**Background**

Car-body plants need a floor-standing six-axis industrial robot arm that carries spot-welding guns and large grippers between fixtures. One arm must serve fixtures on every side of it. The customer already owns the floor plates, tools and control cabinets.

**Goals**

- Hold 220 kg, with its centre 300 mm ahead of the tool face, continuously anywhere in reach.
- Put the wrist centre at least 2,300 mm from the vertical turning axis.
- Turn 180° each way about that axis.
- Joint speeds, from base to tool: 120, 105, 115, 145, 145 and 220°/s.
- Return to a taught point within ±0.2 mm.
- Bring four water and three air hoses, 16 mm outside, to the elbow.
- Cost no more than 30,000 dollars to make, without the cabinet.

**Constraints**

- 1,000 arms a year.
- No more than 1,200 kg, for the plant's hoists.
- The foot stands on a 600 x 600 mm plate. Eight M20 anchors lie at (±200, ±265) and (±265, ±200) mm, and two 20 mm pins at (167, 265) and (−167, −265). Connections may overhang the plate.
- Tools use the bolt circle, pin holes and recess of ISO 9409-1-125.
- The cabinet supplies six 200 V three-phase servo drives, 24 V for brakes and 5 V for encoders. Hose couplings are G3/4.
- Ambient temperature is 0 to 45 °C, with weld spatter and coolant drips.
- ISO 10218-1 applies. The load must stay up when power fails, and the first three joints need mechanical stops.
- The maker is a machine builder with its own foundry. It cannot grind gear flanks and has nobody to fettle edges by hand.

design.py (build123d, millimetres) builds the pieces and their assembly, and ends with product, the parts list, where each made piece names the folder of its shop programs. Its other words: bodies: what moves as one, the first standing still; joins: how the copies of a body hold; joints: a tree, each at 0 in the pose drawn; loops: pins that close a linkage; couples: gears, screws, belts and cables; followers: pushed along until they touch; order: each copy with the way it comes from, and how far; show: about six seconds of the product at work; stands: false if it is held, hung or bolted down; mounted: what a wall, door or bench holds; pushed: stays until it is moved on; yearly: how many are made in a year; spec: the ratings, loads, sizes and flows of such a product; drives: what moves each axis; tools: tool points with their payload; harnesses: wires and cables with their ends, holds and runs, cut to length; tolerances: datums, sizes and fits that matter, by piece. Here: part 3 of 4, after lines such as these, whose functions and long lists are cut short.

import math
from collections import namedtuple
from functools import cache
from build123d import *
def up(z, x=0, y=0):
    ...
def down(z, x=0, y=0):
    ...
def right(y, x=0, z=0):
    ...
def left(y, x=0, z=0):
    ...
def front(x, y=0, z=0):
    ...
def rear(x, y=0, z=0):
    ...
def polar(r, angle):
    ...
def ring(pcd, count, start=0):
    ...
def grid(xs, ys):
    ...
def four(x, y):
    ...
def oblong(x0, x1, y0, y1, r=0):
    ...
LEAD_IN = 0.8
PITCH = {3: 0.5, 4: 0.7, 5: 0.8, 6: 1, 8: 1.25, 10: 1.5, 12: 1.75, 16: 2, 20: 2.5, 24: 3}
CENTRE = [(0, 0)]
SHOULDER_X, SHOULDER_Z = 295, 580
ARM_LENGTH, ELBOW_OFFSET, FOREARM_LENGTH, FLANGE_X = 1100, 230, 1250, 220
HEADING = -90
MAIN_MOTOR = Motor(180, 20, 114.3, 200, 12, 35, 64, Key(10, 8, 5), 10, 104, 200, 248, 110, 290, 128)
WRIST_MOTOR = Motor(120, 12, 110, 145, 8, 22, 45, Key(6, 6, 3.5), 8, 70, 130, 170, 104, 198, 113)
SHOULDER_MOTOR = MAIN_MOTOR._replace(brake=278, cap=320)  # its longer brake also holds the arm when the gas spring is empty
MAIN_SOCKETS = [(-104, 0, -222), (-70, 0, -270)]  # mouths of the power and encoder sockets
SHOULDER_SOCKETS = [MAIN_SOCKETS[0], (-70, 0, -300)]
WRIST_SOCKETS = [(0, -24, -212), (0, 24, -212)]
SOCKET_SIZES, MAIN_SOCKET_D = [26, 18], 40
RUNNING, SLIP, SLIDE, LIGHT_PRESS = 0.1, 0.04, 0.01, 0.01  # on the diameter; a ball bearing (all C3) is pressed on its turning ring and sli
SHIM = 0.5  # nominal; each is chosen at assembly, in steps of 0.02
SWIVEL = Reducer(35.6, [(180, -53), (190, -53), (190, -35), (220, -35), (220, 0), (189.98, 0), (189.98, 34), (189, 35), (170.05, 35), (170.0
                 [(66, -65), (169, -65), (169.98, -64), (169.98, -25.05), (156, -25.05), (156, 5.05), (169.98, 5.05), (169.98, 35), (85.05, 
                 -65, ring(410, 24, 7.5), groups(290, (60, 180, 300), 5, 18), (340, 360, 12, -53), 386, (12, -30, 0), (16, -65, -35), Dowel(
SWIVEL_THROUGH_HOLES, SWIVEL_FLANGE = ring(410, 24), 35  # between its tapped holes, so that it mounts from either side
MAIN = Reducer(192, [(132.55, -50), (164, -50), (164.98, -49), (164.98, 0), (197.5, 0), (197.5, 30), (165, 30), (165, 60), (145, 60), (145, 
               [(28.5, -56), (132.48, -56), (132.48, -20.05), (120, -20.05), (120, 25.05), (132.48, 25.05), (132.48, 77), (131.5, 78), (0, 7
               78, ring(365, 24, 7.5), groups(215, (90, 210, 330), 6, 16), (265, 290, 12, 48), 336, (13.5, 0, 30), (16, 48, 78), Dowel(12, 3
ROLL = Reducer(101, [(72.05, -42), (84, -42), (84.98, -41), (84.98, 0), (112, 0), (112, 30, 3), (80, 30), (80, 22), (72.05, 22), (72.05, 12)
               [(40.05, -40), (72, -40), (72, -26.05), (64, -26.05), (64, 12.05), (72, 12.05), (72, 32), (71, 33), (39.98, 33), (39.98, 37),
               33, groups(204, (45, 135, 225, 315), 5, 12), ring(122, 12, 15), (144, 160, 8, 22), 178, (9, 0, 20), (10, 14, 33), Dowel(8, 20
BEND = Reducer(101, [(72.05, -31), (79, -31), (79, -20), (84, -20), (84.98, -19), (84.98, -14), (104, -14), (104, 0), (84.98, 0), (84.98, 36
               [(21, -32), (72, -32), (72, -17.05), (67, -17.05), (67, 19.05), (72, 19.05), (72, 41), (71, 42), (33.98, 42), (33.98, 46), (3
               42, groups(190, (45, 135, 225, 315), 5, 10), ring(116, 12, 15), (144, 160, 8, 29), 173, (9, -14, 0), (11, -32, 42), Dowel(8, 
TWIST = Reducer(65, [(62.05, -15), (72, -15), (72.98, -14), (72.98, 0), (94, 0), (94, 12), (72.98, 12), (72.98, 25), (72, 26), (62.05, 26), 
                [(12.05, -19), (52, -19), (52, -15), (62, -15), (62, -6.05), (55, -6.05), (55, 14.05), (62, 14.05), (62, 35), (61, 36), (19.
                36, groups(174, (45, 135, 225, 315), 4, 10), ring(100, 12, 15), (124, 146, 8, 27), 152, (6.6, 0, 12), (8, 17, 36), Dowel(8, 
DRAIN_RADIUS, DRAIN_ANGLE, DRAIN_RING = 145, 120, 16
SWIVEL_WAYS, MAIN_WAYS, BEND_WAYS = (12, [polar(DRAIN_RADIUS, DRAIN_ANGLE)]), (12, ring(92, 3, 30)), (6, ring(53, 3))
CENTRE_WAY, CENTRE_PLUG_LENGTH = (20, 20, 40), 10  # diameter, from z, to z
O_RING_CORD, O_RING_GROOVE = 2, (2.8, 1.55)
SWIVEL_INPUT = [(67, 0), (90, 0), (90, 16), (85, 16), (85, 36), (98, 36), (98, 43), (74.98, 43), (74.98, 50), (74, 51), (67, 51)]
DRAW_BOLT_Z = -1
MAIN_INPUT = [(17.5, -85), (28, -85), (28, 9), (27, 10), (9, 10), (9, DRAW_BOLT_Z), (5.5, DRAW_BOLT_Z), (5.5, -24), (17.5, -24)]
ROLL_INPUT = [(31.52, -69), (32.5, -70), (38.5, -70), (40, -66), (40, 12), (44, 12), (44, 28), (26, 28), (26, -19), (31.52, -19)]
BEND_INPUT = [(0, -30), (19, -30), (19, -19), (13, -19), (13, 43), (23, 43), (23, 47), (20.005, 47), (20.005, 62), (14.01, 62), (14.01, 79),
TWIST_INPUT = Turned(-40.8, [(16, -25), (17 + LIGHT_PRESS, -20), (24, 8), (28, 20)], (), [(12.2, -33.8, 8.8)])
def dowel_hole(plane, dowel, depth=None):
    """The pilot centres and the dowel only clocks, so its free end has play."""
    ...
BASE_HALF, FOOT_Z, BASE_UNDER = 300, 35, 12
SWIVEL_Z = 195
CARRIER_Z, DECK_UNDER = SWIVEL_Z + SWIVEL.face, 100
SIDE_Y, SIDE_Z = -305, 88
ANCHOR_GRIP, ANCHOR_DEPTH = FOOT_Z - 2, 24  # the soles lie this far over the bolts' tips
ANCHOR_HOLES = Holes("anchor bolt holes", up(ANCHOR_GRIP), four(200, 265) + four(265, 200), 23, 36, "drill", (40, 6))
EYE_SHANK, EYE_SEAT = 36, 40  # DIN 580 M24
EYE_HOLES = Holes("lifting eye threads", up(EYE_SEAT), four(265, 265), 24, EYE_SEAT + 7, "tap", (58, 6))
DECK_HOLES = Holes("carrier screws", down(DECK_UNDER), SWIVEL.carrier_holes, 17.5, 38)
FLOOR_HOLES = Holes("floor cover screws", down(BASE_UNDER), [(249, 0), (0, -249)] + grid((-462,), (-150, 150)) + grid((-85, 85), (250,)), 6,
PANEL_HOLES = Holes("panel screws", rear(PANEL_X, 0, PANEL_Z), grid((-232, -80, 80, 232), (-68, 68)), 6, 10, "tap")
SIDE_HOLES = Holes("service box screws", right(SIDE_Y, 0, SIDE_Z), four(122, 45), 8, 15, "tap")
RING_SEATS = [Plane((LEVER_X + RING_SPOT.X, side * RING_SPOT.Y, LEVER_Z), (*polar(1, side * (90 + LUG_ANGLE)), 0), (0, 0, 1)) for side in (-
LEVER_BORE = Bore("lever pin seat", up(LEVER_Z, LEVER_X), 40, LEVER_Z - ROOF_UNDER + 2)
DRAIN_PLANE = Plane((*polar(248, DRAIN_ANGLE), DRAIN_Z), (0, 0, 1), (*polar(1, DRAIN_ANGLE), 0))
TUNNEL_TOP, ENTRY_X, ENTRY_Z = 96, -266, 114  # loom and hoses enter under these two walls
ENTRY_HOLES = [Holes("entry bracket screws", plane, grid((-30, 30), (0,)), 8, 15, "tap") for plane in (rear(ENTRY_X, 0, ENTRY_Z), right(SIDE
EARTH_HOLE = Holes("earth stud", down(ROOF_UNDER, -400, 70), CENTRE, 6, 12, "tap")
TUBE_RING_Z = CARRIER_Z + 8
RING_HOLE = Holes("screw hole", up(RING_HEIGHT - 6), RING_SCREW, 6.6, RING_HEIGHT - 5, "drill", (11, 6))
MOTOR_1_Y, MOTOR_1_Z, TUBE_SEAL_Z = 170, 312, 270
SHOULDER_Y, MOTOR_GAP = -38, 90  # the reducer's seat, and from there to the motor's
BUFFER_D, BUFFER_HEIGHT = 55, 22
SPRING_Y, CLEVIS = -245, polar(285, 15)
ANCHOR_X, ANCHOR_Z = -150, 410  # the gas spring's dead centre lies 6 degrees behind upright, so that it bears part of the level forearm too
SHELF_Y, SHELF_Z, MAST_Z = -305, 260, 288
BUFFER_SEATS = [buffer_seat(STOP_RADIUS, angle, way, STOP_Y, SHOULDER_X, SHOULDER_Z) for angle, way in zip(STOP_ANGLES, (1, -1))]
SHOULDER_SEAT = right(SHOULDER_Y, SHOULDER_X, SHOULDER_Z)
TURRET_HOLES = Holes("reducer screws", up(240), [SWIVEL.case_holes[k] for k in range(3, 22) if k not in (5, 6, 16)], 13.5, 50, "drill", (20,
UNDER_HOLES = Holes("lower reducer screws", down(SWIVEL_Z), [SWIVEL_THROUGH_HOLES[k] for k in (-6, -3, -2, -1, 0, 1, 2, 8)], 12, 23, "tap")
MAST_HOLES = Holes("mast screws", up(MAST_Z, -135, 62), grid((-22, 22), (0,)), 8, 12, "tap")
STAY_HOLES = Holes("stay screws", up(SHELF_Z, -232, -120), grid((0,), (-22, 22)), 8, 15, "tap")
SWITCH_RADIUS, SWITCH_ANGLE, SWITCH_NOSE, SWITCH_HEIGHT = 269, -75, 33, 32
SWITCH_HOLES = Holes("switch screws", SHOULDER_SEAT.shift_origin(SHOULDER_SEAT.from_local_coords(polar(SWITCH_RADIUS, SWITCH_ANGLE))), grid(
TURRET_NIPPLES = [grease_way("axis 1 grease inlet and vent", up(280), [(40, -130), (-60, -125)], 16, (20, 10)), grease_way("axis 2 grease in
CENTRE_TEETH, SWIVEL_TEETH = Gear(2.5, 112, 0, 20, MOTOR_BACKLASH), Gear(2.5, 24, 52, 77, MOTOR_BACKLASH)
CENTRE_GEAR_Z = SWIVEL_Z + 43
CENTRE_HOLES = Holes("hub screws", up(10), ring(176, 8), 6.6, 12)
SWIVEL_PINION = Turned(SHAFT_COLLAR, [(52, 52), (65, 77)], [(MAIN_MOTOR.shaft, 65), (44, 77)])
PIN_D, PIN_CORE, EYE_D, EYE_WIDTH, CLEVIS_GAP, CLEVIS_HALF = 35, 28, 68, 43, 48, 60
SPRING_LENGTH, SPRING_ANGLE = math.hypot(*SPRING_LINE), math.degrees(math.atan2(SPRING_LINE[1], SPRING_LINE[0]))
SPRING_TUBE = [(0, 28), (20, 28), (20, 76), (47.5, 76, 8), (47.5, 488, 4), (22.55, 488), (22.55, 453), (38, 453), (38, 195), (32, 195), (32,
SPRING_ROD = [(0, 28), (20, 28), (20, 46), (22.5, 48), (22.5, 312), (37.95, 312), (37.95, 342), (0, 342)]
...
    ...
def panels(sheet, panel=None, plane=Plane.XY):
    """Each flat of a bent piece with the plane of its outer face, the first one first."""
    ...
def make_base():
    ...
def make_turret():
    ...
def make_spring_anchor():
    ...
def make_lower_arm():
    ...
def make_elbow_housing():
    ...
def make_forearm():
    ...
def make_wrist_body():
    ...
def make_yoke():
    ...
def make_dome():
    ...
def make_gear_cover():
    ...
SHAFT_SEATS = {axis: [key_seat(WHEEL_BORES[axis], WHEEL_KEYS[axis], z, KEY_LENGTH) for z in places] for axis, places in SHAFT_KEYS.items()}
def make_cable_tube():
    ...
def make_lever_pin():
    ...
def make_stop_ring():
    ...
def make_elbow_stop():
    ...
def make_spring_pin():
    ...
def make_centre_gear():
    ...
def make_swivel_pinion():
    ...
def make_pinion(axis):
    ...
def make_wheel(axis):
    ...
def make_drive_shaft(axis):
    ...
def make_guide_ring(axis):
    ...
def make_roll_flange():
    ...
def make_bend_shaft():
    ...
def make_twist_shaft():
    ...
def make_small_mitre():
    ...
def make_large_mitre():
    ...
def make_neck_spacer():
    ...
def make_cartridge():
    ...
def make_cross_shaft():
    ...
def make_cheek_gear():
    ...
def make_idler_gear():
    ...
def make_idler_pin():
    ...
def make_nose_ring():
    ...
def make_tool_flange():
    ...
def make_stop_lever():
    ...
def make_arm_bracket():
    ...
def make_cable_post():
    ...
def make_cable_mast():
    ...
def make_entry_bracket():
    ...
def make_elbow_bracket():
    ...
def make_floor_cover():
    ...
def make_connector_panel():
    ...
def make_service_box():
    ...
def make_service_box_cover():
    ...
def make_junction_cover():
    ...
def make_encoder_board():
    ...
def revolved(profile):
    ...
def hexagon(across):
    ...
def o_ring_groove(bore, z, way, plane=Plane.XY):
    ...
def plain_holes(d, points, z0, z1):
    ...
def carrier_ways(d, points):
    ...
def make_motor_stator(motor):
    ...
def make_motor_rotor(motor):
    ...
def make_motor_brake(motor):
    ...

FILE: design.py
def make_motor_encoder(motor):
    with BuildPart() as part:
        spin([(30, -motor.brake), (motor.cap_d / 2, -motor.brake), (motor.cap_d / 2 - 1, -motor.cap, 8), (0, -motor.cap), (0, -motor.brake - 18), (30, -motor.brake - 18)])
        if motor is not WRIST_MOTOR:
            sockets = SHOULDER_SOCKETS if motor is SHOULDER_MOTOR else MAIN_SOCKETS
            rod(SOCKET_SIZES[1], front(*sockets[1]), 22)
        else:
            for d, (x, y, z) in zip(SOCKET_SIZES, WRIST_SOCKETS):
                rod(d, up(z, x, y), 16)
    return part.part


def make_reducer_case(reducer):
    d, z0, z1 = reducer.case_hole
    with BuildPart() as part:
        spin(reducer.case)
        plain_holes(d, reducer.case_holes, z0, z1)
        if reducer is SWIVEL:
            plain_holes(13.5, SWIVEL_THROUGH_HOLES, -SWIVEL_FLANGE, 0)
        if reducer is ROLL:
            pocket = outline([(-7.5, -7.5, 7.5), (20, -7.5), (20, 7.5), (-7.5, 7.5, 7.5)])
            extrude([Plane((x, y, z1), (x, y, 0), (0, 0, 1)).location * pocket for x, y in reducer.case_holes], 12, (0, 0, 1), mode=Mode.SUBTRACT)
            slab(oblong(-20, 20, -9, 14), COLLAR_SCALE, 2, Mode.SUBTRACT)
            drill(dowel_hole(down(0), COLLAR_DOWEL))
        o_ring_groove(reducer.o_ring, 0, 1 if z1 else -1)
    return part.part


def make_reducer_carrier(reducer):
    d, z0, z1 = reducer.carrier_hole
    with BuildPart() as part:
        spin(reducer.carrier)
        plain_holes(d, reducer.carrier_holes, z0, z1)
        plain_holes(reducer.dowel.d, [reducer.dowel.point], reducer.face - reducer.dowel.length / 2, reducer.face + reducer.dowel.length / 2)
        if reducer is BEND:
            plain_holes(17, reducer.carrier_holes, z0, z0 + 10)
            plain_holes(*BEND_WAYS, z0, z1)
        if reducer is SWIVEL:
            carrier_ways(*SWIVEL_WAYS)
            o_ring_groove(DRAIN_RING, reducer.face, 1, up(0, *SWIVEL_WAYS[1][0]))
        if reducer is MAIN:
            carrier_ways(*MAIN_WAYS)
            o_ring_groove(HUB_RING, reducer.face, -1)
        if reducer is TWIST:
            plain_holes(CENTRE_WAY[0], CENTRE, *CENTRE_WAY[1:])
    return part.part


def make_swivel_input():
    with BuildPart() as part:
        spin(SWIVEL_INPUT)
        plain_holes(6, CENTRE_HOLES.points, 33, 43)
    return part.part


def make_main_input():
    with BuildPart() as part:
        spin(MAIN_INPUT)
        hub_keyway(MAIN_MOTOR.shaft, MAIN_MOTOR.key, -85, -24)
    return part.part


def make_roll_input():
    with BuildPart() as part:
        spin(ROLL_INPUT)
        hub_keyway(WHEEL_BORES[4], FLAT_KEY, -70, -19)
    return part.part


def make_bend_input():
    with BuildPart() as part:
        spin(BEND_INPUT)
        feather(key_seat(28, MITRE_KEY, 71, KEY_LENGTH), MITRE_KEY)
    return part.part


def make_twist_input():
    with BuildPart() as part:
        turn(TWIST_INPUT)
        hob(INPUT_SPLINE)
        plain_holes(5, CENTRE, -41, -27)
    return part.part


def make_key(key, length):
    with BuildPart() as part:
        slab(oblong(-length / 2, length / 2, -key.width / 2, key.width / 2, key.width / 2), Plane.XY, key.height)
    return part.part


def raceway(bore, outside, width, play=0):
    r, groove = bore / 2 + 0.16 * (outside - bore) + play, 0.04 * (outside - bore)
    return [(r, 0.3), (r, 0.3 * width), (r - groove, width / 2, width / 8), (r, 0.7 * width), (r, width - 0.3)]


def outer_land(bore, outside):
    return outside / 2 - 0.12 * (outside - bore)


@cache
def make_inner_ring(bore, outside, width):
    (r, _), *groove, _ = raceway(bore, outside, width)
    return revolved([(bore / 2, 0), (r, 0), *groove, (r, width), (bore / 2, width)])


@cache
def make_outer_ring(bore, outside, width):
    """With the balls and seals, which lie 0.3 below its faces."""
    land = outer_land(bore, outside)
    return revolved([(land, 0.3), (land, 0), (outside / 2, 0), (outside / 2, width), (land, width), (land, width - 0.3), *raceway(bore, outside, width, 0.05)[::-1]])


def make_open_inner_ring(bore, outside, width):
    """With the balls and no seals: grease passes between them."""
    with BuildPart() as part:
        add(make_inner_ring(bore, outside, width))
        spin(oblong(bore / 2, outer_land(bore, outside) - 0.05, width / 4, 3 * width / 4))
        plain_holes(5, ring((bore + outside) / 2 + 1, 12), 0, width)
    return part.part


def make_open_outer_ring(bore, outside, width):
    return make_plain_ring(2 * outer_land(bore, outside), outside, width)


def make_plain_ring(bore, outside, height):
    return revolved(oblong(bore / 2, outside / 2, 0, height))


def make_dowel(dowel):
    r, chamfer = dowel.d / 2, dowel.d / 10
    return revolved([(0, 0), (r - chamfer, 0), (r, chamfer), (r, dowel.length - chamfer), (r - chamfer, dowel.length), (0, dowel.length)])


def make_zero_scale():
    length, width, thickness = ZERO_SCALE
    with BuildPart() as part:
        slab(oblong(-length / 2, length / 2, -width / 2, width / 2, 1), Plane.XY, thickness)
        extrude([Pos(3 * k, -width / 2, thickness) * outline(oblong(-0.25, 0.25, 0, 5 if k else 10)) for k in range(-4, 5)], 0.3, (0, 0, -1), mode=Mode.SUBTRACT)
    return part.part


def make_blanking_plug():
    return revolved([(0, 0), (12.2, 0), (12.2, -9), (13, -9), (13.9, -2), (13.4, -2), (13.4, 0), (16.5, 0), (16.5, 1), (12, 2.5, 10), (0, 2.5)])


def make_lip_seal(bore, outside, width):
    """The lip and the open side look toward -z."""
    a, b = bore / 2, outside / 2
    return revolved([(a, 2), (a + 2, 1), (a + 2.5, width - 2), (b - 2, width - 2), (b - 2, 0), (b, 0), (b, width), (a + 0.8, width)])


@cache
def make_o_ring(bore):
    with BuildPart() as part:
        Torus((bore + O_RING_CORD) / 2, O_RING_CORD / 2)
    return part.part


def make_circlip(inside, outside, thickness):
    with BuildPart() as part:
        spin(oblong(inside / 2, outside / 2, 0, thickness))
        slab(oblong(0, outside, -1.5, 1.5), Plane.XY, thickness, Mode.SUBTRACT)
    return part.part


HEADS = {3: (5.5, 2.5), 4: (7, 3), 5: (8.5, 4), 6: (10, 5), 8: (13, 6), 10: (16, 8), 12: (18, 10), 16: (24, 14), 20: (30, 17)}  # ISO 4762: head, key


@cache
def make_screw(d, length, washer=None):
    """washer: diameter and thickness of a captive washer or shoulder under the head."""
    head, key = HEADS[d]
    lift = washer[1] if washer else 0
    with BuildPart() as part:
        spin([(0, -length), (d / 2 - 0.5, -length), (d / 2, 0.5 - length), (d / 2, lift), (head / 2, lift), (head / 2, lift + 0.9 * d), (head / 2 - 0.09 * d, lift + d), (0, lift + d)])
        if washer:
            rod(washer[0], Plane.XY, lift)
        slab(hexagon(key), down(lift + d), 0.55 * d, Mode.SUBTRACT)
    return part.part


def make_button_screw():
    with BuildPart() as part:
        spin([(0, -16), (2.4, -16), (3, -15.4), (3, 0), (5.25, 0), (5.25, 0.5), (4.2, 2.3, 3), (2.4, 3.3), (0, 3.3)])
        slab(hexagon(4), down(3.3), 2.1, Mode.SUBTRACT)
    return part.part


def make_trip_screw():
    with BuildPart() as part:
        spin([(0, -14), (5.2, -14), (6, -13.2), (6, 0), (14, 0), (14, TRIP_HEAD - 1.5), (11.5, TRIP_HEAD), (0, TRIP_HEAD)])
        slab(hexagon(24), up(-14), 14 + TRIP_HEAD, Mode.INTERSECT)
    return part.part


def make_coding_pin():
    with BuildPart() as part:
        spin([(0, -5), (1.5, -5), (1.5, 0), (2.25, 0), (2.25, 11, 0.5), (0, 11)])
        slab(oblong(-3, 3, -0.4, 0.4), down(11), 1.2, Mode.SUBTRACT)
    return part.part


def make_drain_plug():
    with BuildPart() as part:
        spin([(0, -9), (6.2, -9), (7, -8.2), (7, 1, 0.5), (0, 1)])
        slab(hexagon(7), down(1), 5, Mode.SUBTRACT)
    return part.part


def make_centre_plug():
    r = CENTRE_WAY[0] / 2
    with BuildPart() as part:
        spin([(0, -CENTRE_PLUG_LENGTH), (r - LEAD_IN, -CENTRE_PLUG_LENGTH), (r, LEAD_IN - CENTRE_PLUG_LENGTH), (r, 0, 0.5), (0, 0)])
        slab(hexagon(10), down(0), 5, Mode.SUBTRACT)
    return part.part


def make_eye_bolt():
    with BuildPart() as part:
        spin([(0, -EYE_SHANK), (12, -EYE_SHANK), (12, 0), (24.5, 0), (24.5, 6), (14, 20), (0, 20)])
        with Locations(front(0, 0, 47)):
            Torus(35, 10)
    return part.part


def make_buffer(d, height, stud, length):
    return revolved([(0, -length), (stud / 2, -length), (stud / 2, 0), (d / 2, 0), (d / 2, height, 4), (0, height)])


def make_grease_nipple():
    with BuildPart() as part:
        spin([(0, -8), (5, -8), (5, 5), (2.4, 7), (2.4, 9), (3.3, 11), (2, 13), (0, 13)])
        slab(hexagon(12), Plane.XY, 4)
    return part.part


def make_grease_plug():
    with BuildPart() as part:
        spin([(0, -8), (5, -8), (5, 0), (7, 0), (7, 3, 0.5), (0, 3)])
        slab(hexagon(5), down(3), 5, Mode.SUBTRACT)
    return part.part


def spring_end(profile):
    with BuildPart() as part:
        spin(profile)
        if profile is SPRING_TUBE:
            slab(hexagon(13), CHARGING_VALVE, 12)
        rod(EYE_D, left(-EYE_WIDTH / 2), EYE_WIDTH)
        rod(PIN_D + SLIP, left(-EYE_WIDTH), 2 * EYE_WIDTH, Mode.SUBTRACT)
    return part.part


def make_cable_clamp(d, insert=None):
    """Lies on z = 0; the bundle runs along x."""
    with BuildPart() as part:
        r = d / 2 + CLAMP_WALL
        slab([(-r - 14, 0), (r + 14, 0), (r + 14, CLAMP_FOOT), (r, CLAMP_FOOT), (r, 2 * r, r), (-r, 2 * r, r), (-r, CLAMP_FOOT), (-r - 14, CLAMP_FOOT)], front(-CLAMP_LENGTH / 2), CLAMP_LENGTH)
        rod(insert or d, front(-CLAMP_LENGTH, 0, r), 2 * CLAMP_LENGTH, Mode.SUBTRACT)
        plain_holes(6.6, clamp_holes(d, 0, 0), 0, CLAMP_FOOT)
    return part.part


def make_panel_socket(spacing):
    with BuildPart() as part:
        half = spacing / 2
        slab(oblong(-21.5, 21.5, -half - 5, half + 5, 4), Plane.XY, 4)
        slab(oblong(-21.5, 21.5, 5 - half, half - 5, 5), Plane.XY, 29)
        slab(oblong(-17, 17, 9 - half, half - 9, 3), down(0), 12)
        slab(oblong(-17, 17, 9 - half, half - 9, 3), down(29), 29 - INSERT_Z, Mode.SUBTRACT)
        extrude([Pos(0, 0, INSERT_Z) * disc(2.5, x, y * (half - 16) / 2.5) for x, y in grid((-10.5, -3.5, 3.5, 10.5), (-2.5, -1.5, -0.5, 0.5, 1.5, 2.5))], 9, (0, 0, 1))
        plain_holes(4.5, four(16, half), 0, 4)
        plain_holes(3, insert_corners(spacing), INSERT_Z - 7, INSERT_Z)
        for y in (-half / 2, half / 2):
            rod(6, front(-26, y, 18), 5)
            rod(6, rear(26, y, 18), 5)
    return part.part


def make_bulkhead_coupling():
    with BuildPart() as part:
        spin([(6, -30), (0, -30), (0, -34), (12, -34), (12, -8), (13.3, -8), (13.3, 12), (8, 12), (8, 30), (6, 30)])
        slab(hexagon(32), down(0), 8)
        rod(12, down(0), 8, Mode.SUBTRACT)
    return part.part


def make_coupling_nut():
    with BuildPart() as part:
        slab(hexagon(32), Plane.XY, 6)
        rod(26.6, Plane.XY, 6, Mode.SUBTRACT)
    return part.part


def make_earth_stud():
    with BuildPart() as part:
        rod(6, up(-9), 26)
        slab(hexagon(13), Plane.XY, 5)
    return part.part


def make_limit_switch():
    with BuildPart() as part:
        boss(oblong(-27, 27, -24, 26, 6), Plane.XY, SWITCH_HEIGHT, 3)
        rod(18, Plane((0, 0, SWITCH_HEIGHT / 2), (0, 0, 1), polar(-1, SWITCH_ANGLE)), SWITCH_NOSE)
        rod(14, rear(-27, -8, 16), 12)
        plain_holes(5.5, SWITCH_HOLES.points, 0, 32)
    return part.part


def make_battery():
    with BuildPart() as part:
        slab(oblong(-14, 14, -40, 40, 4), Plane.XY, 4)
        boss(oblong(-14, 14, -27, 27, 5), Plane.XY, 29, 4)
        plain_holes(4.5, BATTERY_HOLES, 0, 4)
    return part.part


# ================================================================ places

BASE = Pos(0, 0, ANCHOR_DEPTH) * Rot(0, 0, HEADING)
ARM = BASE * Pos(SHOULDER_X, 0, SHOULDER_Z)
UPPER = ARM * Pos(0, 0, ARM_LENGTH)
WRIST = UPPER * Pos(FOREARM_LENGTH, 0, ELBOW_OFFSET)


def at(frame, plane, angle=0):
    return frame * plane.location * Rot(0, 0, angle)


def on(frame, holes, lift=0):
    """Where the heads of the screws in these holes bear."""
    return [frame * place for place in spots(holes.plane, holes.points, lift)]


def behind(frame, holes, thickness):
    """The same for a flange that is drilled from its other side."""
    return [place * Rot(180, 0, 0) for place in on(frame, holes, -thickness)]


def doweled(frame, dowel, z=0):
    return frame * Pos(*dowel.point, z - dowel.length / 2)


def meshing(teeth, mate_teeth, direction):
    """The turn that sets a gear into the gaps of an unturned mate, seen from which it lies in that direction."""
    return direction + 180 + (180 + direction * mate_teeth) / teeth


def flange_place(sheet, number, point, outside=False):
    """A place on one flat of a bent piece, looking away from the metal."""
    plane = panels(sheet)[number][1]
    return plane.location * (Pos(*point) * Rot(180, 0, 0) if outside else Pos(*point, sheet.thickness))


REDUCERS = {1: SWIVEL, 2: MAIN, 3: MAIN, 4: ROLL, 5: BEND, 6: TWIST}
FOREARM_AT = at(UPPER, front(0, 0, ELBOW_OFFSET))

REDUCER_AT = {1: at(BASE, up(SWIVEL_Z)), 2: at(BASE, SHOULDER_SEAT), 3: at(UPPER, ELBOW_SEAT), 4: FOREARM_AT * Pos(0, 0, COLLAR_X), 5: at(WRIST, left(BEND_Y)), 6: at(WRIST, front(TWIST_X))}
MOTOR_AT = {1: at(BASE, down(MOTOR_1_Z, 0, MOTOR_1_Y)), 2: REDUCER_AT[2] * Pos(0, 0, -MOTOR_GAP), 3: REDUCER_AT[3] * Pos(0, 0, -MOTOR_GAP),
            **{axis: at(UPPER, front(CASE_REAR, *spot)) for axis, spot in MOTOR_SPOTS.items()}}
ROTOR_TURNS = {1: meshing(SWIVEL_TEETH.teeth, CENTRE_TEETH.teeth, -90), 2: 0, 3: 0, **{axis: meshing(PINION_TEETH, WHEEL_TEETH, angle) for axis, angle in MOTOR_ANGLES.items()}}
ROTOR_AT = {axis: place * Rot(0, 0, ROTOR_TURNS[axis]) for axis, place in MOTOR_AT.items()}
MAIN_AXES, WRIST_AXES = (1, 2, 3), (4, 5, 6)
O_RING_Z = O_RING_GROOVE[1] / 2
ANCHOR_AT = BASE * Pos(ANCHOR_X, SPRING_Y, SHELF_Z)
PINS_AT = [at(ANCHOR_AT, right(-CLEVIS_HALF, 0, ANCHOR_HEIGHT)), at(ARM, CLEVIS_SEAT)]
ROD_AT = ANCHOR_AT * Pos(0, 0, ANCHOR_HEIGHT) * Rot(0, 90 - SPRING_ANGLE, 0)
TUBE_AT = ROD_AT * Pos(0, 0, SPRING_LENGTH) * Rot(0, 180, 0)
NECK_AT, DOME_AT = at(WRIST, front(0)), at(WRIST, right(BEND_Y))
BEND_TURN = Rot(0, 0, 180 / LARGE_MITRE_TEETH)
CROSS_AT = [at(WRIST, left(0, x)) for x in (0, CROSS_X)]
IDLER_AT, COVER_AT = at(WRIST, left(0, CROSS_X / 2)), at(WRIST, left(CHEEK_Y, CROSS_X / 2))
MITRES_AT = [NECK_AT, at(WRIST, right(0)), at(WRIST, right(0, CROSS_X)), at(WRIST, rear(CROSS_X), 180)]
BRACKETS_AT = [at(ARM, holes.plane) for holes in BRACKET_HOLES]
MAST_AT, POST_AT = at(BASE, MAST_HOLES.plane), at(BASE, STAY_HOLES.plane, -90)
ELBOW_BRACKET_AT = at(UPPER, ELBOW_BRACKET_HOLES.plane)
ENTRIES_AT = [at(BASE, front(ENTRY_X - ENTRY_BRACKET.thickness, 0, ENTRY_Z)), at(BASE, left(SIDE_Y - ENTRY_BRACKET.thickness, 0, ENTRY_Z), 180)]
BRACKET_SCREWS_AT = [place for frame, holes in ((BASE, MAST_HOLES), (BASE, STAY_HOLES), (ARM, BRACKET_HOLES[0]), (ARM, BRACKET_HOLES[1]), (UPPER, ELBOW_BRACKET_HOLES), (BASE, ENTRY_HOLES[0]), (BASE, ENTRY_HOLES[1]))
                     for place in on(frame, holes, BRACKET_SHEET[0])]
FLOOR_AT, PANEL_AT = at(BASE, up(BASE_UNDER - FLOOR_COVER.thickness)), at(BASE, PANEL_HOLES.plane, 180)
BOX_AT, BOX_COVER_AT = at(BASE, down(BOX_TOP, 0, SIDE_Y - BOX_DEPTH / 2)), at(BASE, left(SIDE_Y - BOX_DEPTH - BOX_COVER.thickness))
BOARD_AT = PANEL_AT * Pos(*BOARD_SPOT, CONNECTOR_PANEL.thickness - STANDOFF) * Rot(0, 180, 0)
BATTERY_AT, EARTH_AT = PANEL_AT * Pos(*BATTERY_SPOT) * Rot(0, 180, 0), at(BASE, EARTH_HOLE.plane)
SOCKETS_AT = [PANEL_AT * Pos(*spot, CONNECTOR_PANEL.thickness) for _, spot in SOCKET_SPOTS]
CODING_AT = [place * Pos(*insert_corners(size)[k], INSERT_Z) for place, (size, _), corners in zip(SOCKETS_AT, SOCKET_SPOTS, CODING) for k in corners]
COUPLINGS_AT = [BOX_AT * flange_place(SERVICE_BOX, 4, spot, True) * Pos(0, 0, -SERVICE_BOX.thickness) for spot in COUPLING_SPOTS]
SPARE_AT, BONDING_AT = (BOX_AT * flange_place(SERVICE_BOX, 1, spot, True) for spot in (SPARE_SPOT, BONDING_SPOT))
LOOM_CLAMPS = [ENTRIES_AT[0] * flange_place(ENTRY_BRACKET, 1, (50, LOOM_IN), True) * Rot(0, 0, 90),
               MAST_AT * flange_place(CABLE_MAST, 1, (36, MAST_LOOM), True), POST_AT * flange_place(CABLE_POST, 1, (36, LOOM_HEIGHT), True),
               *[bracket * flange_place(ARM_BRACKET, 1, (60, LOOM_OUT)) for bracket in BRACKETS_AT], ELBOW_BRACKET_AT * flange_place(ELBOW_BRACKET, 1, ELBOW_CLAMP) * Rot(0, 0, 90)]
PACK_CLAMPS = [ENTRIES_AT[1] * flange_place(ENTRY_BRACKET, 1, (50, PACK_IN), True) * Rot(0, 0, 90),
               MAST_AT * flange_place(CABLE_MAST, 1, (36, MAST_PACK), True), POST_AT * flange_place(CABLE_POST, 1, (36, PACK_HEIGHT), True),
               *[bracket * flange_place(ARM_BRACKET, 1, (60, PACK_OUT)) for bracket in BRACKETS_AT]]
BEARINGS = {"3202": (15, 35, IDLER_WIDTH), "6003": (17, 35, 10), "6008": (40, 68, 15), "6008 open": (40, 68, 15), "6208": (40, 80, 18), "6709": (45, 55, 6), "6803": (17, 26, 5), "6813": (65, 85, 10), "6903": (17, 30, 7), "6910": (50, 72, 12)}
BEND_BEARING_AT = at(WRIST, left(LARGE_MITRE.start - BEARINGS["6008"][2]))
BEARINGS_AT = {"6003": [FOREARM_AT * Pos(0, 0, SHAFTS[6].start), *[place * Pos(0, 0, z) for place in CROSS_AT for z in CROSS_BEARINGS]],
               "6008": [NECK_AT * Pos(0, 0, NECK_BEARINGS[1])], "6008 open": [BEND_BEARING_AT], "6208": [NECK_AT * Pos(0, 0, NECK_BEARINGS[0])],
               "6709": [FOREARM_AT * Pos(0, 0, SHAFTS[4].start)], "6803": [NECK_AT * Pos(0, 0, BEND_SHAFT.start)], "6813": [FOREARM_AT * Pos(0, 0, SPIGOT_END)],
               "6903": [NECK_AT * Pos(0, 0, BEND_SHAFT.inner[1][1])], "6910": [at(WRIST, left(SUPPORT_Y - SUPPORT_DEPTH))], "3202": [IDLER_AT * Pos(0, 0, IDLER_SEAT)]}
CARRIER_DOWELS_AT = [doweled(REDUCER_AT[axis], unit.dowel, unit.face) for axis, unit in REDUCERS.items()]
# Nipple and plug of each grease room in turn. The main reducers are fed on the motor's side: axis 1 drains through the base (its plug only vents), axes 2 and 3 through the arm's hubs.
# The wrist's grease passes the mitre gears, the open bearing and the axis 5 reducer on its way to the dome. Axis 6 has two plugs, and the cheek's gears are packed under their cover.
GREASE_WAYS = [*on(BASE, TURRET_NIPPLES[0]), *on(BASE, TURRET_NIPPLES[1]), *on(ARM, HUB_OUTLETS[0]), *on(UPPER, ELBOW_NIPPLES[0]), *on(UPPER, CASE_OUTLET), *on(UPPER, ELBOW_NIPPLES[1]), *on(ARM, HUB_OUTLETS[1]),
               *[at(FOREARM_AT, holes.plane) for holes in COLLAR_NIPPLES], *on(WRIST, WRIST_NIPPLE), *on(DOME_AT, DOME_NIPPLE)]


def each(places, piece):
    return [place * piece for place in places]


def motor_screws(axes, motor):
    return [MOTOR_AT[axis] * place for axis in axes for place in spots(down(-motor.flange), ring(motor.pcd, 4, 45))]


def seal(axis):
    """Its open side looks into the reducer."""
    *sizes, z = REDUCERS[axis].seal
    return at(REDUCER_AT[axis], up(z) if z > 0 else down(z + sizes[2])) * make_lip_seal(*sizes)


def reducer_o_ring(axis):
    return REDUCER_AT[axis] * Pos(0, 0, O_RING_Z if REDUCERS[axis].case_hole[2] else -O_RING_Z) * make_o_ring(REDUCERS[axis].o_ring)


if __name__ == "__main__":
    main_motors, wrist_motors = ([MOTOR_AT[axis] for axis in axes] for axes in (MAIN_AXES, WRIST_AXES))
    assembly = Compound(children=[
        BASE * make_base(),  # Base-1
        *each(on(BASE, ANCHOR_HOLES), make_screw(20, ANCHOR_GRIP + ANCHOR_DEPTH, (37, 3))),  # Anchor bolt
        *each(on(BASE, EYE_HOLES), make_eye_bolt()),  # Lifting eye
        BASE * make_cable_tube(),  # Cable tube-1
        BASE * Pos(0, 0, TUBE_RING_Z) * make_o_ring(MAIN_MOTOR.o_ring),  # Cable tube O-ring-1
        at(BASE, LEVER_BORE.plane) * make_stop_lever(),  # Stop lever-1
        at(BASE, LEVER_BORE.plane) * make_lever_pin(),  # Lever pin-1
        *each([at(BASE, seat) for seat in RING_SEATS], make_stop_ring()),  # Stop ring
        *each([place for seat in RING_SEATS for place in on(at(BASE, seat), RING_HOLE)], make_screw(6, 30)),  # Stop screw
        at(BASE, DRAIN_PLANE) * make_drain_plug(),  # Drain plug-1
        BASE * Pos(*SWIVEL_WAYS[1][0], CARRIER_Z + O_RING_Z) * make_o_ring(DRAIN_RING),  # Drain O-ring-1
        FLOOR_AT * make_floor_cover(),  # Floor cover-1
        *each(on(BASE, FLOOR_HOLES, FLOOR_COVER.thickness), make_button_screw()),  # Floor cover screw
        *each([BOARD_AT * Pos(*point, -STANDOFF) for point in BOARD_HOLES], make_plain_ring(3, 4.2, STANDOFF)),  # Standoff
        BOARD_AT * make_encoder_board(),  # Encoder board-1
        *each([BOARD_AT * Pos(*point, BOARD[2]) for point in BOARD_HOLES], make_screw(3, 8)),  # Board screw
        BATTERY_AT * make_battery(),  # Encoder battery-1
        *each([BATTERY_AT * Pos(*point, 4) for point in BATTERY_HOLES], make_screw(4, 8)),  # Battery screw
        EARTH_AT * make_earth_stud(),  # Earth stud-1
        PANEL_AT * make_connector_panel(),  # Connector panel-1
        *each(on(BASE, PANEL_HOLES, CONNECTOR_PANEL.thickness), make_screw(6, 12, (12, 2))),  # Panel screw
        *each(SOCKETS_AT[:2], make_panel_socket(POWER_SOCKET)),  # Power socket
        *each(SOCKETS_AT[2:], make_panel_socket(SIGNAL_SOCKET)),  # Signal socket
        *each(CODING_AT, make_coding_pin()),  # Coding pin
        *each([PANEL_AT * Pos(*point, CONNECTOR_PANEL.thickness + 4) for point in SOCKET_HOLES], make_screw(4, 8)),  # Socket screw
        BOX_AT * make_service_box(),  # Service box-1
        *each(on(BASE, SIDE_HOLES, SERVICE_BOX.thickness), make_screw(8, 14, (17, 2))),  # Service box screw
        BOX_COVER_AT * make_service_box_cover(),  # Service box cover-1
        *each([BOX_COVER_AT * place for place in spots(down(0), BOX_COVER_HOLES)], make_screw(5, 8)),  # Service cover screw
        *each([*[BOX_COVER_AT * Pos(x, -z, BOX_COVER.thickness + SERVICE_BOX.thickness) for x, z in BOX_COVER_HOLES], at(BONDING_AT, down(-SERVICE_BOX.thickness))], revolved(CLINCH_NUT)),  # Clinch nut
        BONDING_AT * make_screw(5, 8),  # Bonding screw-1
        SPARE_AT * make_blanking_plug(),  # Blanking plug-1
        *each(COUPLINGS_AT, make_bulkhead_coupling()),  # Bulkhead coupling
        *each([place * Pos(0, 0, SERVICE_BOX.thickness) for place in COUPLINGS_AT], make_coupling_nut()),  # Coupling nut

        REDUCER_AT[1] * make_reducer_case(SWIVEL),  # Swivel reducer case-1
        REDUCER_AT[1] * make_reducer_carrier(SWIVEL),  # Swivel reducer carrier-1
        REDUCER_AT[1] * make_swivel_input(),  # Swivel reducer input-1
        seal(1),  # Swivel lip seal-1
        reducer_o_ring(1),  # Swivel O-ring-1
        *each(on(BASE, DECK_HOLES), make_screw(16, 50)),  # Deck screw
        BASE * Pos(0, 0, CENTRE_GEAR_Z) * make_centre_gear(),  # Centre gear-1
        *each(on(BASE * Pos(0, 0, CENTRE_GEAR_Z), CENTRE_HOLES), make_screw(6, 16)),  # Centre gear screw
        BASE * make_turret(),  # Turret-1
        *each(on(BASE, TURRET_HOLES), make_screw(12, 70)),  # Turret screw
        *each(on(BASE, UNDER_HOLES, SWIVEL_FLANGE), make_screw(12, 55)),  # Lower turret screw
        *each(CARRIER_DOWELS_AT[:3], make_dowel(MAIN.dowel)),  # Large dowel
        *each([*CARRIER_DOWELS_AT[3:], doweled(FOREARM_AT, FOREARM_DOWEL, CASE_FRONT), doweled(REDUCER_AT[4], NECK_DOWEL, ROLL_TOP), doweled(REDUCER_AT[4], COLLAR_DOWEL)], make_dowel(ROLL.dowel)),  # Small dowel
        BASE * Pos(0, 0, TUBE_SEAL_Z) * make_lip_seal(130, 160, 12),  # Cable tube lip seal-1
        ROTOR_AT[1] * make_swivel_pinion(),  # Swivel pinion-1
        ROTOR_AT[1] * Pos(0, 0, SWIVEL_PINION.inner[0][1]) * make_screw(10, 20, (43, 3)),  # Swivel pinion screw-1

        *each(main_motors[::2], make_motor_stator(MAIN_MOTOR)),  # Main motor stator
        *each([ROTOR_AT[axis] for axis in (1, 3)], make_motor_rotor(MAIN_MOTOR)),  # Main motor rotor
        *each(main_motors[::2], make_motor_brake(MAIN_MOTOR)),  # Main motor brake
        *each(main_motors[::2], make_motor_encoder(MAIN_MOTOR)),  # Main motor encoder
        MOTOR_AT[2] * make_motor_stator(SHOULDER_MOTOR),  # Shoulder motor stator-1
        ROTOR_AT[2] * make_motor_rotor(SHOULDER_MOTOR),  # Shoulder motor rotor-1
        MOTOR_AT[2] * make_motor_brake(SHOULDER_MOTOR),  # Shoulder motor brake-1
        MOTOR_AT[2] * make_motor_encoder(SHOULDER_MOTOR),  # Shoulder motor encoder-1
        *each([place * Pos(0, 0, -O_RING_Z) for place in main_motors], make_o_ring(MAIN_MOTOR.o_ring)),  # Main flange O-ring
        *each(motor_screws(MAIN_AXES, MAIN_MOTOR), make_screw(12, 37, (20, 3))),  # Main flange screw
        *each([REDUCER_AT[2], REDUCER_AT[3]], make_reducer_case(MAIN)),  # Main reducer case
        *each([REDUCER_AT[2], REDUCER_AT[3]], make_reducer_carrier(MAIN)),  # Main reducer carrier
        *each([REDUCER_AT[2], REDUCER_AT[3]], make_main_input()),  # Main reducer input
        *each([REDUCER_AT[axis] * Pos(0, 0, DRAW_BOLT_Z) for axis in (2, 3)], make_screw(10, 45)),  # Draw bolt
        *[seal(2), seal(3)],  # Main lip seal
        *[reducer_o_ring(2), reducer_o_ring(3)],  # Main O-ring
        *each([REDUCER_AT[axis] * Pos(0, 0, MAIN.face - O_RING_Z) for axis in (2, 3)], make_o_ring(HUB_RING)),  # Hub O-ring
        *each([REDUCER_AT[axis] * Pos(*point, MAIN.case_hole[2]) for axis in (2, 3) for point in MAIN.case_holes], make_screw(12, 55, (19, 2))),  # Case screw
        *each([at(BASE, seat) for seat in BUFFER_SEATS], make_buffer(BUFFER_D, BUFFER_HEIGHT, 12, 16)),  # Shoulder buffer
        at(BASE, SWITCH_HOLES.plane) * make_limit_switch(),  # Limit switch-1
        *each(on(BASE, SWITCH_HOLES, SWITCH_HEIGHT), make_screw(5, 40)),  # Switch screw

        ANCHOR_AT * make_spring_anchor(),  # Spring anchor-1
        *each(on(ANCHOR_AT, ANCHOR_SCREWS), make_screw(16, 48, (27, 2))),  # Shelf screw
        ROD_AT * spring_end(SPRING_ROD),  # Gas spring rod-1
        TUBE_AT * spring_end(SPRING_TUBE),  # Gas spring cylinder-1
        *each(PINS_AT, make_spring_pin()),  # Pivot pin
        *each([place for pin in PINS_AT for place in on(pin, PIN_HOLES)], make_screw(6, 19, (11, 1))),  # Pivot screw

        ARM * make_lower_arm(),  # Lower arm-1
        *each(on(ARM, FOOT_HOLES), make_screw(16, 50)),  # Foot screw
        *each(on(ARM, HEAD_HOLES), make_screw(16, 50)),  # Head screw
        *each([at(ARM, holes.plane) for holes in TRIP_HOLES], make_trip_screw()),  # Trip screw
        *each(BRACKETS_AT, make_arm_bracket()),  # Arm bracket
        *each(ENTRIES_AT, make_entry_bracket()),  # Entry bracket
        MAST_AT * make_cable_mast(),  # Cable mast-1
        POST_AT * make_cable_post(),  # Cable post-1
        ELBOW_BRACKET_AT * make_elbow_bracket(),  # Elbow bracket-1
        *each(BRACKET_SCREWS_AT, make_screw(8, 16, (21, 4))),  # Bracket screw
        *each(LOOM_CLAMPS[:2], make_cable_clamp(LOOM_D, TRUNK_D)),  # Loom clamp
        *each(LOOM_CLAMPS[2:], make_cable_clamp(LOOM_D, BRANCH_D)),  # Branch clamp
        *each(PACK_CLAMPS, make_cable_clamp(PACK_D)),  # Hose clamp
        *each([clamp * Pos(*point, CLAMP_FOOT) for clamp in LOOM_CLAMPS for point in clamp_holes(LOOM_D, 0, 0)], make_screw(6, 14, (12, 2))),  # Loom screw
        *each([clamp * Pos(*point, CLAMP_FOOT) for clamp in PACK_CLAMPS for point in clamp_holes(PACK_D, 0, 0)], make_screw(6, 14, (12, 2))),  # Pack screw

        UPPER * make_elbow_housing(),  # Elbow housing-1
        at(UPPER, STOP_THREAD.plane) * make_elbow_stop(),  # Elbow stop-1
        at(UPPER, STOP_THREAD.plane.offset(STOP_PIN.inner[0][1])) * make_screw(10, 120),  # Elbow stop screw-1
        *each([at(ARM, seat) for seat in ELBOW_BUFFER_SEATS], make_buffer(BUFFER_D, BUFFER_HEIGHT, 12, 16)),  # Elbow buffer
        *each([at(ARM, HEAD_SCALE, 90), at(REDUCER_AT[4], COLLAR_SCALE)], make_zero_scale()),  # Zero scale
        at(UPPER, JUNCTION_HOLES.plane) * make_junction_cover(),  # Junction cover-1
        *each(on(UPPER, JUNCTION_HOLES, JUNCTION_COVER.thickness), make_screw(6, 14, (12, 2))),  # Junction screw
        *each(wrist_motors, make_motor_stator(WRIST_MOTOR)),  # Wrist motor stator
        *each([ROTOR_AT[axis] for axis in WRIST_AXES], make_motor_rotor(WRIST_MOTOR)),  # Wrist motor rotor
        *each(wrist_motors, make_motor_brake(WRIST_MOTOR)),  # Wrist motor brake
        *each(wrist_motors, make_motor_encoder(WRIST_MOTOR)),  # Wrist motor encoder
        *each([place * Pos(0, 0, -O_RING_Z) for place in wrist_motors], make_o_ring(WRIST_MOTOR.o_ring)),  # Wrist flange O-ring
        *each(motor_screws(WRIST_AXES, WRIST_MOTOR), make_screw(8, 24, (14, 1))),  # Wrist flange screw
        ROTOR_AT[4] * make_pinion(4),  # Roll pinion-1
        ROTOR_AT[5] * make_pinion(5),  # Bend pinion-1

        ROTOR_AT[6] * make_pinion(6),  # Twist pinion-1
        *each([ROTOR_AT[axis] * Pos(0, 0, PINION_SEAT) for axis in WRIST_AXES], make_screw(8, 18, (31, 2))),  # Pinion screw
        FOREARM_AT * Pos(0, 0, WHEEL_X[4]) * make_wheel(4),  # Roll gear-1
        FOREARM_AT * Pos(0, 0, WHEEL_X[5]) * make_wheel(5),  # Bend gear-1
        FOREARM_AT * Pos(0, 0, WHEEL_X[6]) * make_wheel(6),  # Twist gear-1
        FOREARM_AT * make_drive_shaft(4),  # Outer shaft-1
        FOREARM_AT * make_drive_shaft(5),  # Middle shaft-1
        FOREARM_AT * make_drive_shaft(6),  # Inner shaft-1
        *each([FOREARM_AT * Pos(0, 0, z) for z in GUIDE_PLACES[5]], make_guide_ring(5)),  # Middle guide ring
        *each([FOREARM_AT * Pos(0, 0, z) for z in GUIDE_PLACES[6]], make_guide_ring(6)),  # Inner guide ring
        *each([at(FOREARM_AT, seat.plane) for seat in SHAFT_SEATS[4] + SHAFT_SEATS[5]], make_key(FLAT_KEY, KEY_LENGTH)),  # Tube key
        at(FOREARM_AT, SHAFT_SEATS[6][0].plane) * make_key(WHEEL_KEYS[6], KEY_LENGTH),  # Inner shaft key-1
        FOREARM_AT * make_forearm(),  # Forearm-1
        *each(behind(FOREARM_AT, FOREARM_HOLES, ROOT_THICK), make_screw(12, 55, (24, 3))),  # Forearm screw
        *each(on(FOREARM_AT, COLLAR_HOLES, ROLL.case_hole[2]), make_screw(8, 40)),  # Collar screw
        at(FOREARM_AT, down(WALL_Z)) * make_lip_seal(*INPUT_SEAL),  # Forearm lip seal-1

        REDUCER_AT[4] * make_reducer_case(ROLL),  # Roll reducer case-1
        REDUCER_AT[4] * make_reducer_carrier(ROLL),  # Roll reducer carrier-1
        REDUCER_AT[4] * make_roll_input(),  # Roll reducer input-1
        *[seal(4), seal(5)],  # Wrist lip seal
        reducer_o_ring(4),  # Roll O-ring-1
        REDUCER_AT[4] * make_roll_flange(),  # Roll flange-1
        *each(on(REDUCER_AT[4], ROLL_FLANGE_HOLES), make_screw(10, 35)),  # Roll flange screw
        WRIST * make_wrist_body(),  # Wrist body-1
        *each(behind(WRIST, NECK_HOLES, FLANGE_THICK), make_screw(10, 40)),  # Neck screw
        at(WRIST, left(SUPPORT_Y - SUPPORT_SEAL[2])) * make_lip_seal(*SUPPORT_SEAL),  # Support lip seal-1
        NECK_AT * make_bend_shaft(),  # Bend bevel shaft-1
        NECK_AT * make_twist_shaft(),  # Twist bevel shaft-1
        NECK_AT * make_neck_spacer(),  # Neck spacer-1
        NECK_AT * Pos(0, 0, NECK_BEARINGS[0] - SHIM) * make_plain_ring(71, 79.8, SHIM),  # Neck shim-1
        NECK_AT * Pos(0, 0, NECK_SPACER.start) * make_plain_ring(*WAVE_SPRING),  # Wave spring-1
        NECK_AT * Pos(0, 0, NECK_BEARINGS[0] - 1.75) * make_circlip(37.5, 47, 1.75),  # Large circlip-1
        NECK_AT * Pos(0, 0, BEND_SHAFT.start - 1) * make_circlip(16.2, 21, 1),  # Small circlip-1
        at(WRIST, left(0)) * BEND_TURN * make_large_mitre(),  # Large mitre gear-1
        *each(MITRES_AT, make_small_mitre()),  # Small mitre gear
        BEND_BEARING_AT * Pos(0, 0, -SHIM) * make_plain_ring(61, 67.8, SHIM),  # Large shim-1
        *each([place * Pos(0, 0, SMALL_MITRE.start - SHIM) for place in MITRES_AT], make_plain_ring(17.1, 24, SHIM)),  # Small shim
        *each([*[place * Pos(0, 0, SMALL_CONE[-1][1]) for place in MITRES_AT], *[place * Pos(0, 0, CHEEK_TEETH.z1) for place in CROSS_AT], *on(FOREARM_AT, RETAINER_HOLES)], make_screw(5, 10, (19, 2))),  # End screw
        REDUCER_AT[5] * make_reducer_case(BEND),  # Bend reducer case-1
        REDUCER_AT[5] * make_reducer_carrier(BEND),  # Bend reducer carrier-1
        REDUCER_AT[5] * BEND_TURN * make_bend_input(),  # Bend reducer input-1
        reducer_o_ring(5),  # Bend O-ring-1
        *each([REDUCER_AT[5] * place for place in spots(down(BEND.carrier_hole[1] + 10), BEND.carrier_holes)], make_screw(10, 80)),  # Through screw
        WRIST * make_yoke(),  # Yoke-1
        DOME_AT * make_dome(),  # Dome cover-1
        *each(on(DOME_AT, DOME_HOLES), make_screw(8, 40, (15, 2))),  # Dome screw
        *each(CROSS_AT, make_cartridge()),  # Cartridge
        *each([place for cross in CROSS_AT for place in on(cross, CARTRIDGE_HOLES)], make_screw(5, 16)),  # Cartridge screw
        *each(CROSS_AT, make_cross_shaft()),  # Cross shaft
        *each(CROSS_AT, make_cheek_gear()),  # Cheek gear
        IDLER_AT * make_idler_pin(),  # Idler pin-1
        IDLER_AT * Pos(0, 0, IDLER_TOP) * make_screw(6, 36, (20, 4)),  # Idler screw-1
        IDLER_AT * Pos(0, 0, IDLER_TOP) * make_circlip(30.5, 37, 1.5),  # Idler circlip-1
        IDLER_AT * Rot(0, 0, 180 / CHEEK_TEETH.teeth) * make_idler_gear(),  # Idler gear-1
        COVER_AT * make_gear_cover(),  # Cheek cover-1
        *each(on(COVER_AT, COVER_HOLES), make_screw(5, 16)),  # Cheek screw
        REDUCER_AT[6] * make_reducer_case(TWIST),  # Twist reducer case-1
        REDUCER_AT[6] * make_reducer_carrier(TWIST),  # Twist reducer carrier-1
        REDUCER_AT[6] * Rot(0, 0, 180) * make_twist_input(),  # Twist reducer input-1
        REDUCER_AT[6] * Pos(0, 0, CENTRE_WAY[2]) * make_centre_plug(),  # Centre plug-1
        reducer_o_ring(6),  # Twist O-ring-1
        REDUCER_AT[6] * make_nose_ring(),  # Nose ring-1
        *each(on(REDUCER_AT[6], NOSE_HOLES), make_screw(6, 29, (11, 1))),  # Nose screw
        seal(6),  # Nose lip seal-1
        REDUCER_AT[6] * make_tool_flange(),  # Tool flange-1
        *each(on(REDUCER_AT[6], FLANGE_HOLES), make_screw(8, 30)),  # Tool flange screw
        *each(GREASE_WAYS[::2], make_grease_nipple()),  # Grease nipple
        *each([*GREASE_WAYS[1::2], *on(WRIST, YOKE_PLUGS)], make_grease_plug()),  # Grease plug

        *each(BEARINGS_AT["3202"], make_inner_ring(*BEARINGS["3202"])),  # Bearing 3202 inner ring
        *each(BEARINGS_AT["3202"], make_outer_ring(*BEARINGS["3202"])),  # Bearing 3202 outer ring
        *each(BEARINGS_AT["6003"], make_inner_ring(*BEARINGS["6003"])),  # Bearing 6003 inner ring
        *each(BEARINGS_AT["6003"], make_outer_ring(*BEARINGS["6003"])),  # Bearing 6003 outer ring
        *each(BEARINGS_AT["6008"], make_inner_ring(*BEARINGS["6008"])),  # Bearing 6008 inner ring
        *each(BEARINGS_AT["6008"], make_outer_ring(*BEARINGS["6008"])),  # Bearing 6008 outer ring
        *each(BEARINGS_AT["6008 open"], make_open_inner_ring(*BEARINGS["6008 open"])),  # Bearing 6008 open inner ring
        *each(BEARINGS_AT["6008 open"], make_open_outer_ring(*BEARINGS["6008 open"])),  # Bearing 6008 open outer ring
        *each(BEARINGS_AT["6208"], make_inner_ring(*BEARINGS["6208"])),  # Bearing 6208 inner ring
        *each(BEARINGS_AT["6208"], make_outer_ring(*BEARINGS["6208"])),  # Bearing 6208 outer ring
        *each(BEARINGS_AT["6709"], make_inner_ring(*BEARINGS["6709"])),  # Bearing 6709 inner ring
        *each(BEARINGS_AT["6709"], make_outer_ring(*BEARINGS["6709"])),  # Bearing 6709 outer ring
        *each(BEARINGS_AT["6803"], make_inner_ring(*BEARINGS["6803"])),  # Bearing 6803 inner ring
        *each(BEARINGS_AT["6803"], make_outer_ring(*BEARINGS["6803"])),  # Bearing 6803 outer ring
        *each(BEARINGS_AT["6813"], make_inner_ring(*BEARINGS["6813"])),  # Bearing 6813 inner ring
        *each(BEARINGS_AT["6813"], make_outer_ring(*BEARINGS["6813"])),  # Bearing 6813 outer ring
        *each(BEARINGS_AT["6903"], make_inner_ring(*BEARINGS["6903"])),  # Bearing 6903 inner ring
        *each(BEARINGS_AT["6903"], make_outer_ring(*BEARINGS["6903"])),  # Bearing 6903 outer ring
        *each(BEARINGS_AT["6910"], make_inner_ring(*BEARINGS["6910"])),  # Bearing 6910 inner ring
        *each(BEARINGS_AT["6910"], make_outer_ring(*BEARINGS["6910"])),  # Bearing 6910 outer ring
    ])


# ================================================================ the product

def point(frame, *local):
    return [round(v, 3) for v in (frame * Pos(*local)).position]


def way(frame, *local):
    return [round(v, 6) for v in (frame * Pos(*local)).position - frame.position]


def copies(name, last, first=1):
    return [f"{name}-{k}" for k in range(first, last + 1)]


def made(folder, material, finish, **more):
    return {"folder": folder, "material": material, "finish": finish, **more}


def bought(name, material, finish, grams, **more):
    return {"bought": name, "material": material, "finish": finish, "grams": grams, **more}


def thread(d, z0, z1, points=CENTRE, male=False, pitch=None):
    return [{"male": male, "d": d, "pitch": pitch or PITCH[d], "from": [x, y, z0], "to": [x, y, z1]} for x, y in points]


def screw(size, finish="blackened steel"):
    return {"bought": f"ISO4762 {size}", "finish": finish}


def washer_screw(d, length, grams, finish="blackened steel"):
    return bought(f"socket cap screw M{d} with captive washer, {length} mm under it, thread lock", "steel", finish, grams, threads=thread(d, 0, -length, male=True))


def buffer(name, stud, length, grams):
    return bought(f"polyurethane stud buffer {name}, M{stud}", "rubber", "black rubber", grams, threads=thread(stud, 0, -length, male=True))


def lip_seal(bore, outside, width, *_):
    return bought(f"radial lip seal {bore} x {outside} x {width}, NBR", "rubber NBR", "black rubber", round(bore * (outside - bore) * width / 600))


def o_ring(bore):
    return {"bought": f"ORING {bore}x{O_RING_CORD}", "material": "rubber NBR"}


def motor_parts(size, name, motor, kilos):
    more = {"rotor": {"threads": thread(motor.end_screw, motor.reach, motor.reach - 24)}}
    return {f"{size} motor {part}": bought(name, "steel", "steel" if part == "rotor" else BLACK, 1000 * kg, **more.get(part, {})) for part, kg in zip(("stator", "rotor", "brake", "encoder"), kilos)}


def reducer_parts(size, name, reducer, kilos, case_finish, carrier_finish):
    def tapped(hole, points, *more):
        return {"threads": [*thread(*hole, points), *more]} if hole[0] in PITCH else {}

    centre_way = thread(*CENTRE_WAY, pitch=1.5) if reducer is TWIST else []
    input_threads = {"Swivel": tapped((6, 33, 43), CENTRE_HOLES.points), "Twist": tapped((5, -40.8, -27), CENTRE)}.get(size, {})
    return {f"{size} reducer case": bought(name, "steel", case_finish, 1000 * kilos[0], **tapped(reducer.case_hole, reducer.case_holes)),
            f"{size} reducer carrier": bought(name, "steel", carrier_finish, 1000 * kilos[1], **tapped(reducer.carrier_hole, reducer.carrier_holes, *centre_way)),
            f"{size} reducer input": bought(name, "steel", "steel", 1000 * kilos[2], **input_threads)}


YELLOW, GREY, BLACK = "#f2cb14 paint", "#6d7389 paint", "#17151a paint"
IRON, CAST_ALUMINIUM, GEAR_STEEL, SHAFT_STEEL, PLATE = "ductile iron", "aluminium A356", "case-hardening steel 16MnCr5", "alloy steel 42CrMo4", "mild steel S235"
GAS_SPRING = "nitrogen gas spring 28 kN rising to 38.5 kN, 228 mm stroke, with bearing eyes and charging valve"
COUPLING = "self-sealing bulkhead coupling G3/4 with lock nut"
PIECES = {
    "Base": made("base", IRON, GREY), "Turret": made("turret", IRON, YELLOW), "Spring anchor": made("spring_anchor", IRON, YELLOW), "Lower arm": made("lower_arm", IRON, YELLOW),
    "Elbow housing": made("elbow_housing", CAST_ALUMINIUM, YELLOW), "Forearm": made("forearm", CAST_ALUMINIUM, YELLOW),
    "Wrist body": made("wrist_body", IRON, YELLOW), "Yoke": made("yoke", IRON, YELLOW),
    "Dome cover": made("dome_cover", CAST_ALUMINIUM, YELLOW), "Cheek cover": made("cheek_cover", CAST_ALUMINIUM, YELLOW),
    "Nose ring": made("nose_ring", "aluminium 6061-T6", YELLOW), "Tool flange": made("tool_flange", "steel C45", "blackened steel"),
    "Cable tube": made("cable_tube", "structural steel S355", "blackened steel"), "Neck spacer": made("neck_spacer", "structural steel S355", "steel"),
    "Pivot pin": made("pivot_pin", SHAFT_STEEL, YELLOW), "Cartridge": made("cartridge", "steel C45", "steel"), "Roll flange": made("roll_flange", "steel C45", YELLOW),
    "Middle guide ring": made("middle_guide_ring", "brass C360", "brass"), "Inner guide ring": made("inner_guide_ring", "brass C360", "brass"),
    **{name: made(name.lower().replace(" ", "_"), GEAR_STEEL, "steel") for name in (
        "Centre gear", "Swivel pinion", "Roll pinion", "Bend pinion", "Twist pinion", "Roll gear", "Bend gear", "Twist gear", "Bend bevel shaft", "Large mitre gear", "Small mitre gear", "Cheek gear", "Idler gear")},
    **{name: made(name.lower().replace(" ", "_"), SHAFT_STEEL, "steel") for name in ("Outer shaft", "Middle shaft", "Inner shaft", "Twist bevel shaft", "Cross shaft", "Idler pin")},
    **{name: made(name.lower().replace(" ", "_"), PLATE, BLACK) for name in ("Arm bracket", "Entry bracket", "Cable post", "Elbow bracket")},
    "Floor cover": made("floor_cover", PLATE, GREY), "Junction cover": made("junction_cover", PLATE, YELLOW), "Connector panel": made("connector_panel", PLATE, GREY),
    "Service box": made("service_box", "steel DC01", BLACK), "Service box cover": made("service_box_cover", "steel DC01", BLACK), "Encoder board": made("encoder_board", "FR4", "green"),
    "Stop lever": made("stop_lever", "wear steel 450 HB", BLACK), "Stop ring": made("stop_ring", "structural steel S355", "blackened steel"), "Elbow stop": made("elbow_stop", SHAFT_STEEL, "blackened steel"),
    "Lever pin": made("lever_pin", SHAFT_STEEL, "blackened steel"), "Cable mast": made("cable_mast", "structural steel S355", BLACK),
    **motor_parts("Main", "AC servo motor 200 V 5.5 kW, 35 N m rated, 102 N m peak, 4000 rpm, with 24 V spring brake 50 N m and multi-turn absolute encoder", MAIN_MOTOR, (16.5, 7.5, 3.5, 0.5)),
    **motor_parts("Shoulder", "AC servo motor 200 V 5.5 kW, 35 N m rated, 102 N m peak, 4000 rpm, with 24 V spring brake 80 N m and multi-turn absolute encoder", SHOULDER_MOTOR, (16.5, 7.8, 5.5, 0.5)),
    **motor_parts("Wrist", "AC servo motor 200 V 2.3 kW, 11 N m rated, 30 N m peak, 4000 rpm, with 24 V spring brake 14 N m and multi-turn absolute encoder", WRIST_MOTOR, (6, 2.2, 1.5, 0.3)),
    **reducer_parts("Swivel", "hollow cycloidal reducer size 320C, ratio 35.6, 3136 N m rated, 7840 N m peak, with angular-contact main bearings", SWIVEL, (32, 44, 3.5), YELLOW, "steel"),
    **reducer_parts("Main", "cycloidal reducer size 550E, ratio 192, 5390 N m rated, 13475 N m peak, with angular-contact main bearings", MAIN, (33, 42, 1.4), YELLOW, YELLOW),
    **reducer_parts("Roll", "hollow cycloidal reducer size 150, ratio 101, 1470 N m rated, 2450 N m peak, with angular-contact main bearings", ROLL, (8, 5.5, 1.6), YELLOW, "steel"),
    **reducer_parts("Bend", "cycloidal reducer size 150, ratio 101, 1470 N m rated, 2450 N m peak, with angular-contact main bearings", BEND, (4.5, 8, 0.6), YELLOW, "steel"),
    **reducer_parts("Twist", "cycloidal reducer size 80, ratio 65, 784 N m rated, 1470 N m peak, with angular-contact main bearings", TWIST, (2.8, 4.6, 0.2), YELLOW, "steel"),
    "Gas spring cylinder": bought(GAS_SPRING, "steel", YELLOW, 14000), "Gas spring rod": bought(GAS_SPRING, "steel", "chrome", 5000),
    "Swivel lip seal": lip_seal(*SWIVEL.seal), "Main lip seal": lip_seal(*MAIN.seal), "Wrist lip seal": lip_seal(*ROLL.seal), "Nose lip seal": lip_seal(*TWIST.seal),
    "Cable tube lip seal": lip_seal(130, 160, 12), "Forearm lip seal": lip_seal(*INPUT_SEAL), "Support lip seal": lip_seal(*SUPPORT_SEAL), "Hub O-ring": o_ring(HUB_RING), "Drain O-ring": o_ring(DRAIN_RING),
    **{f"{name} O-ring": o_ring(unit.o_ring) for name, unit in (("Swivel", SWIVEL), ("Main", MAIN), ("Roll", ROLL), ("Bend", BEND), ("Twist", TWIST), ("Main flange", MAIN_MOTOR), ("Wrist flange", WRIST_MOTOR), ("Cable tube", MAIN_MOTOR))},
    **{f"Bearing {number} {side} ring": {"bought": f"BEARING {number}"} for number in ("6003", "6803", "6903") for side in ("inner", "outer")},
    **{f"Bearing {number} {side} ring": bought("deep-groove ball bearing {} C3, {} x {} x {}".format(number if "open" in number else f"{number}-2RS", *BEARINGS[number]), "steel", "steel", grams)
       for number, *rings in (("6008", 57, 133), ("6008 open", 105, 80), ("6208", 111, 259), ("6709", 8, 19), ("6813", 39, 91), ("6910", 40, 95)) for side, grams in zip(("inner", "outer"), rings)},
    **{f"Bearing 3202 {side} ring": bought("double-row angular-contact ball bearing 3202-2RS C3, 15 x 35 x 15.9", "steel", "steel", grams) for side, grams in (("inner", 20), ("outer", 46))},
    "Idler circlip": bought("circlip DIN 472 35 x 1.5", "spring steel", "blackened steel", 4, flexible=True),
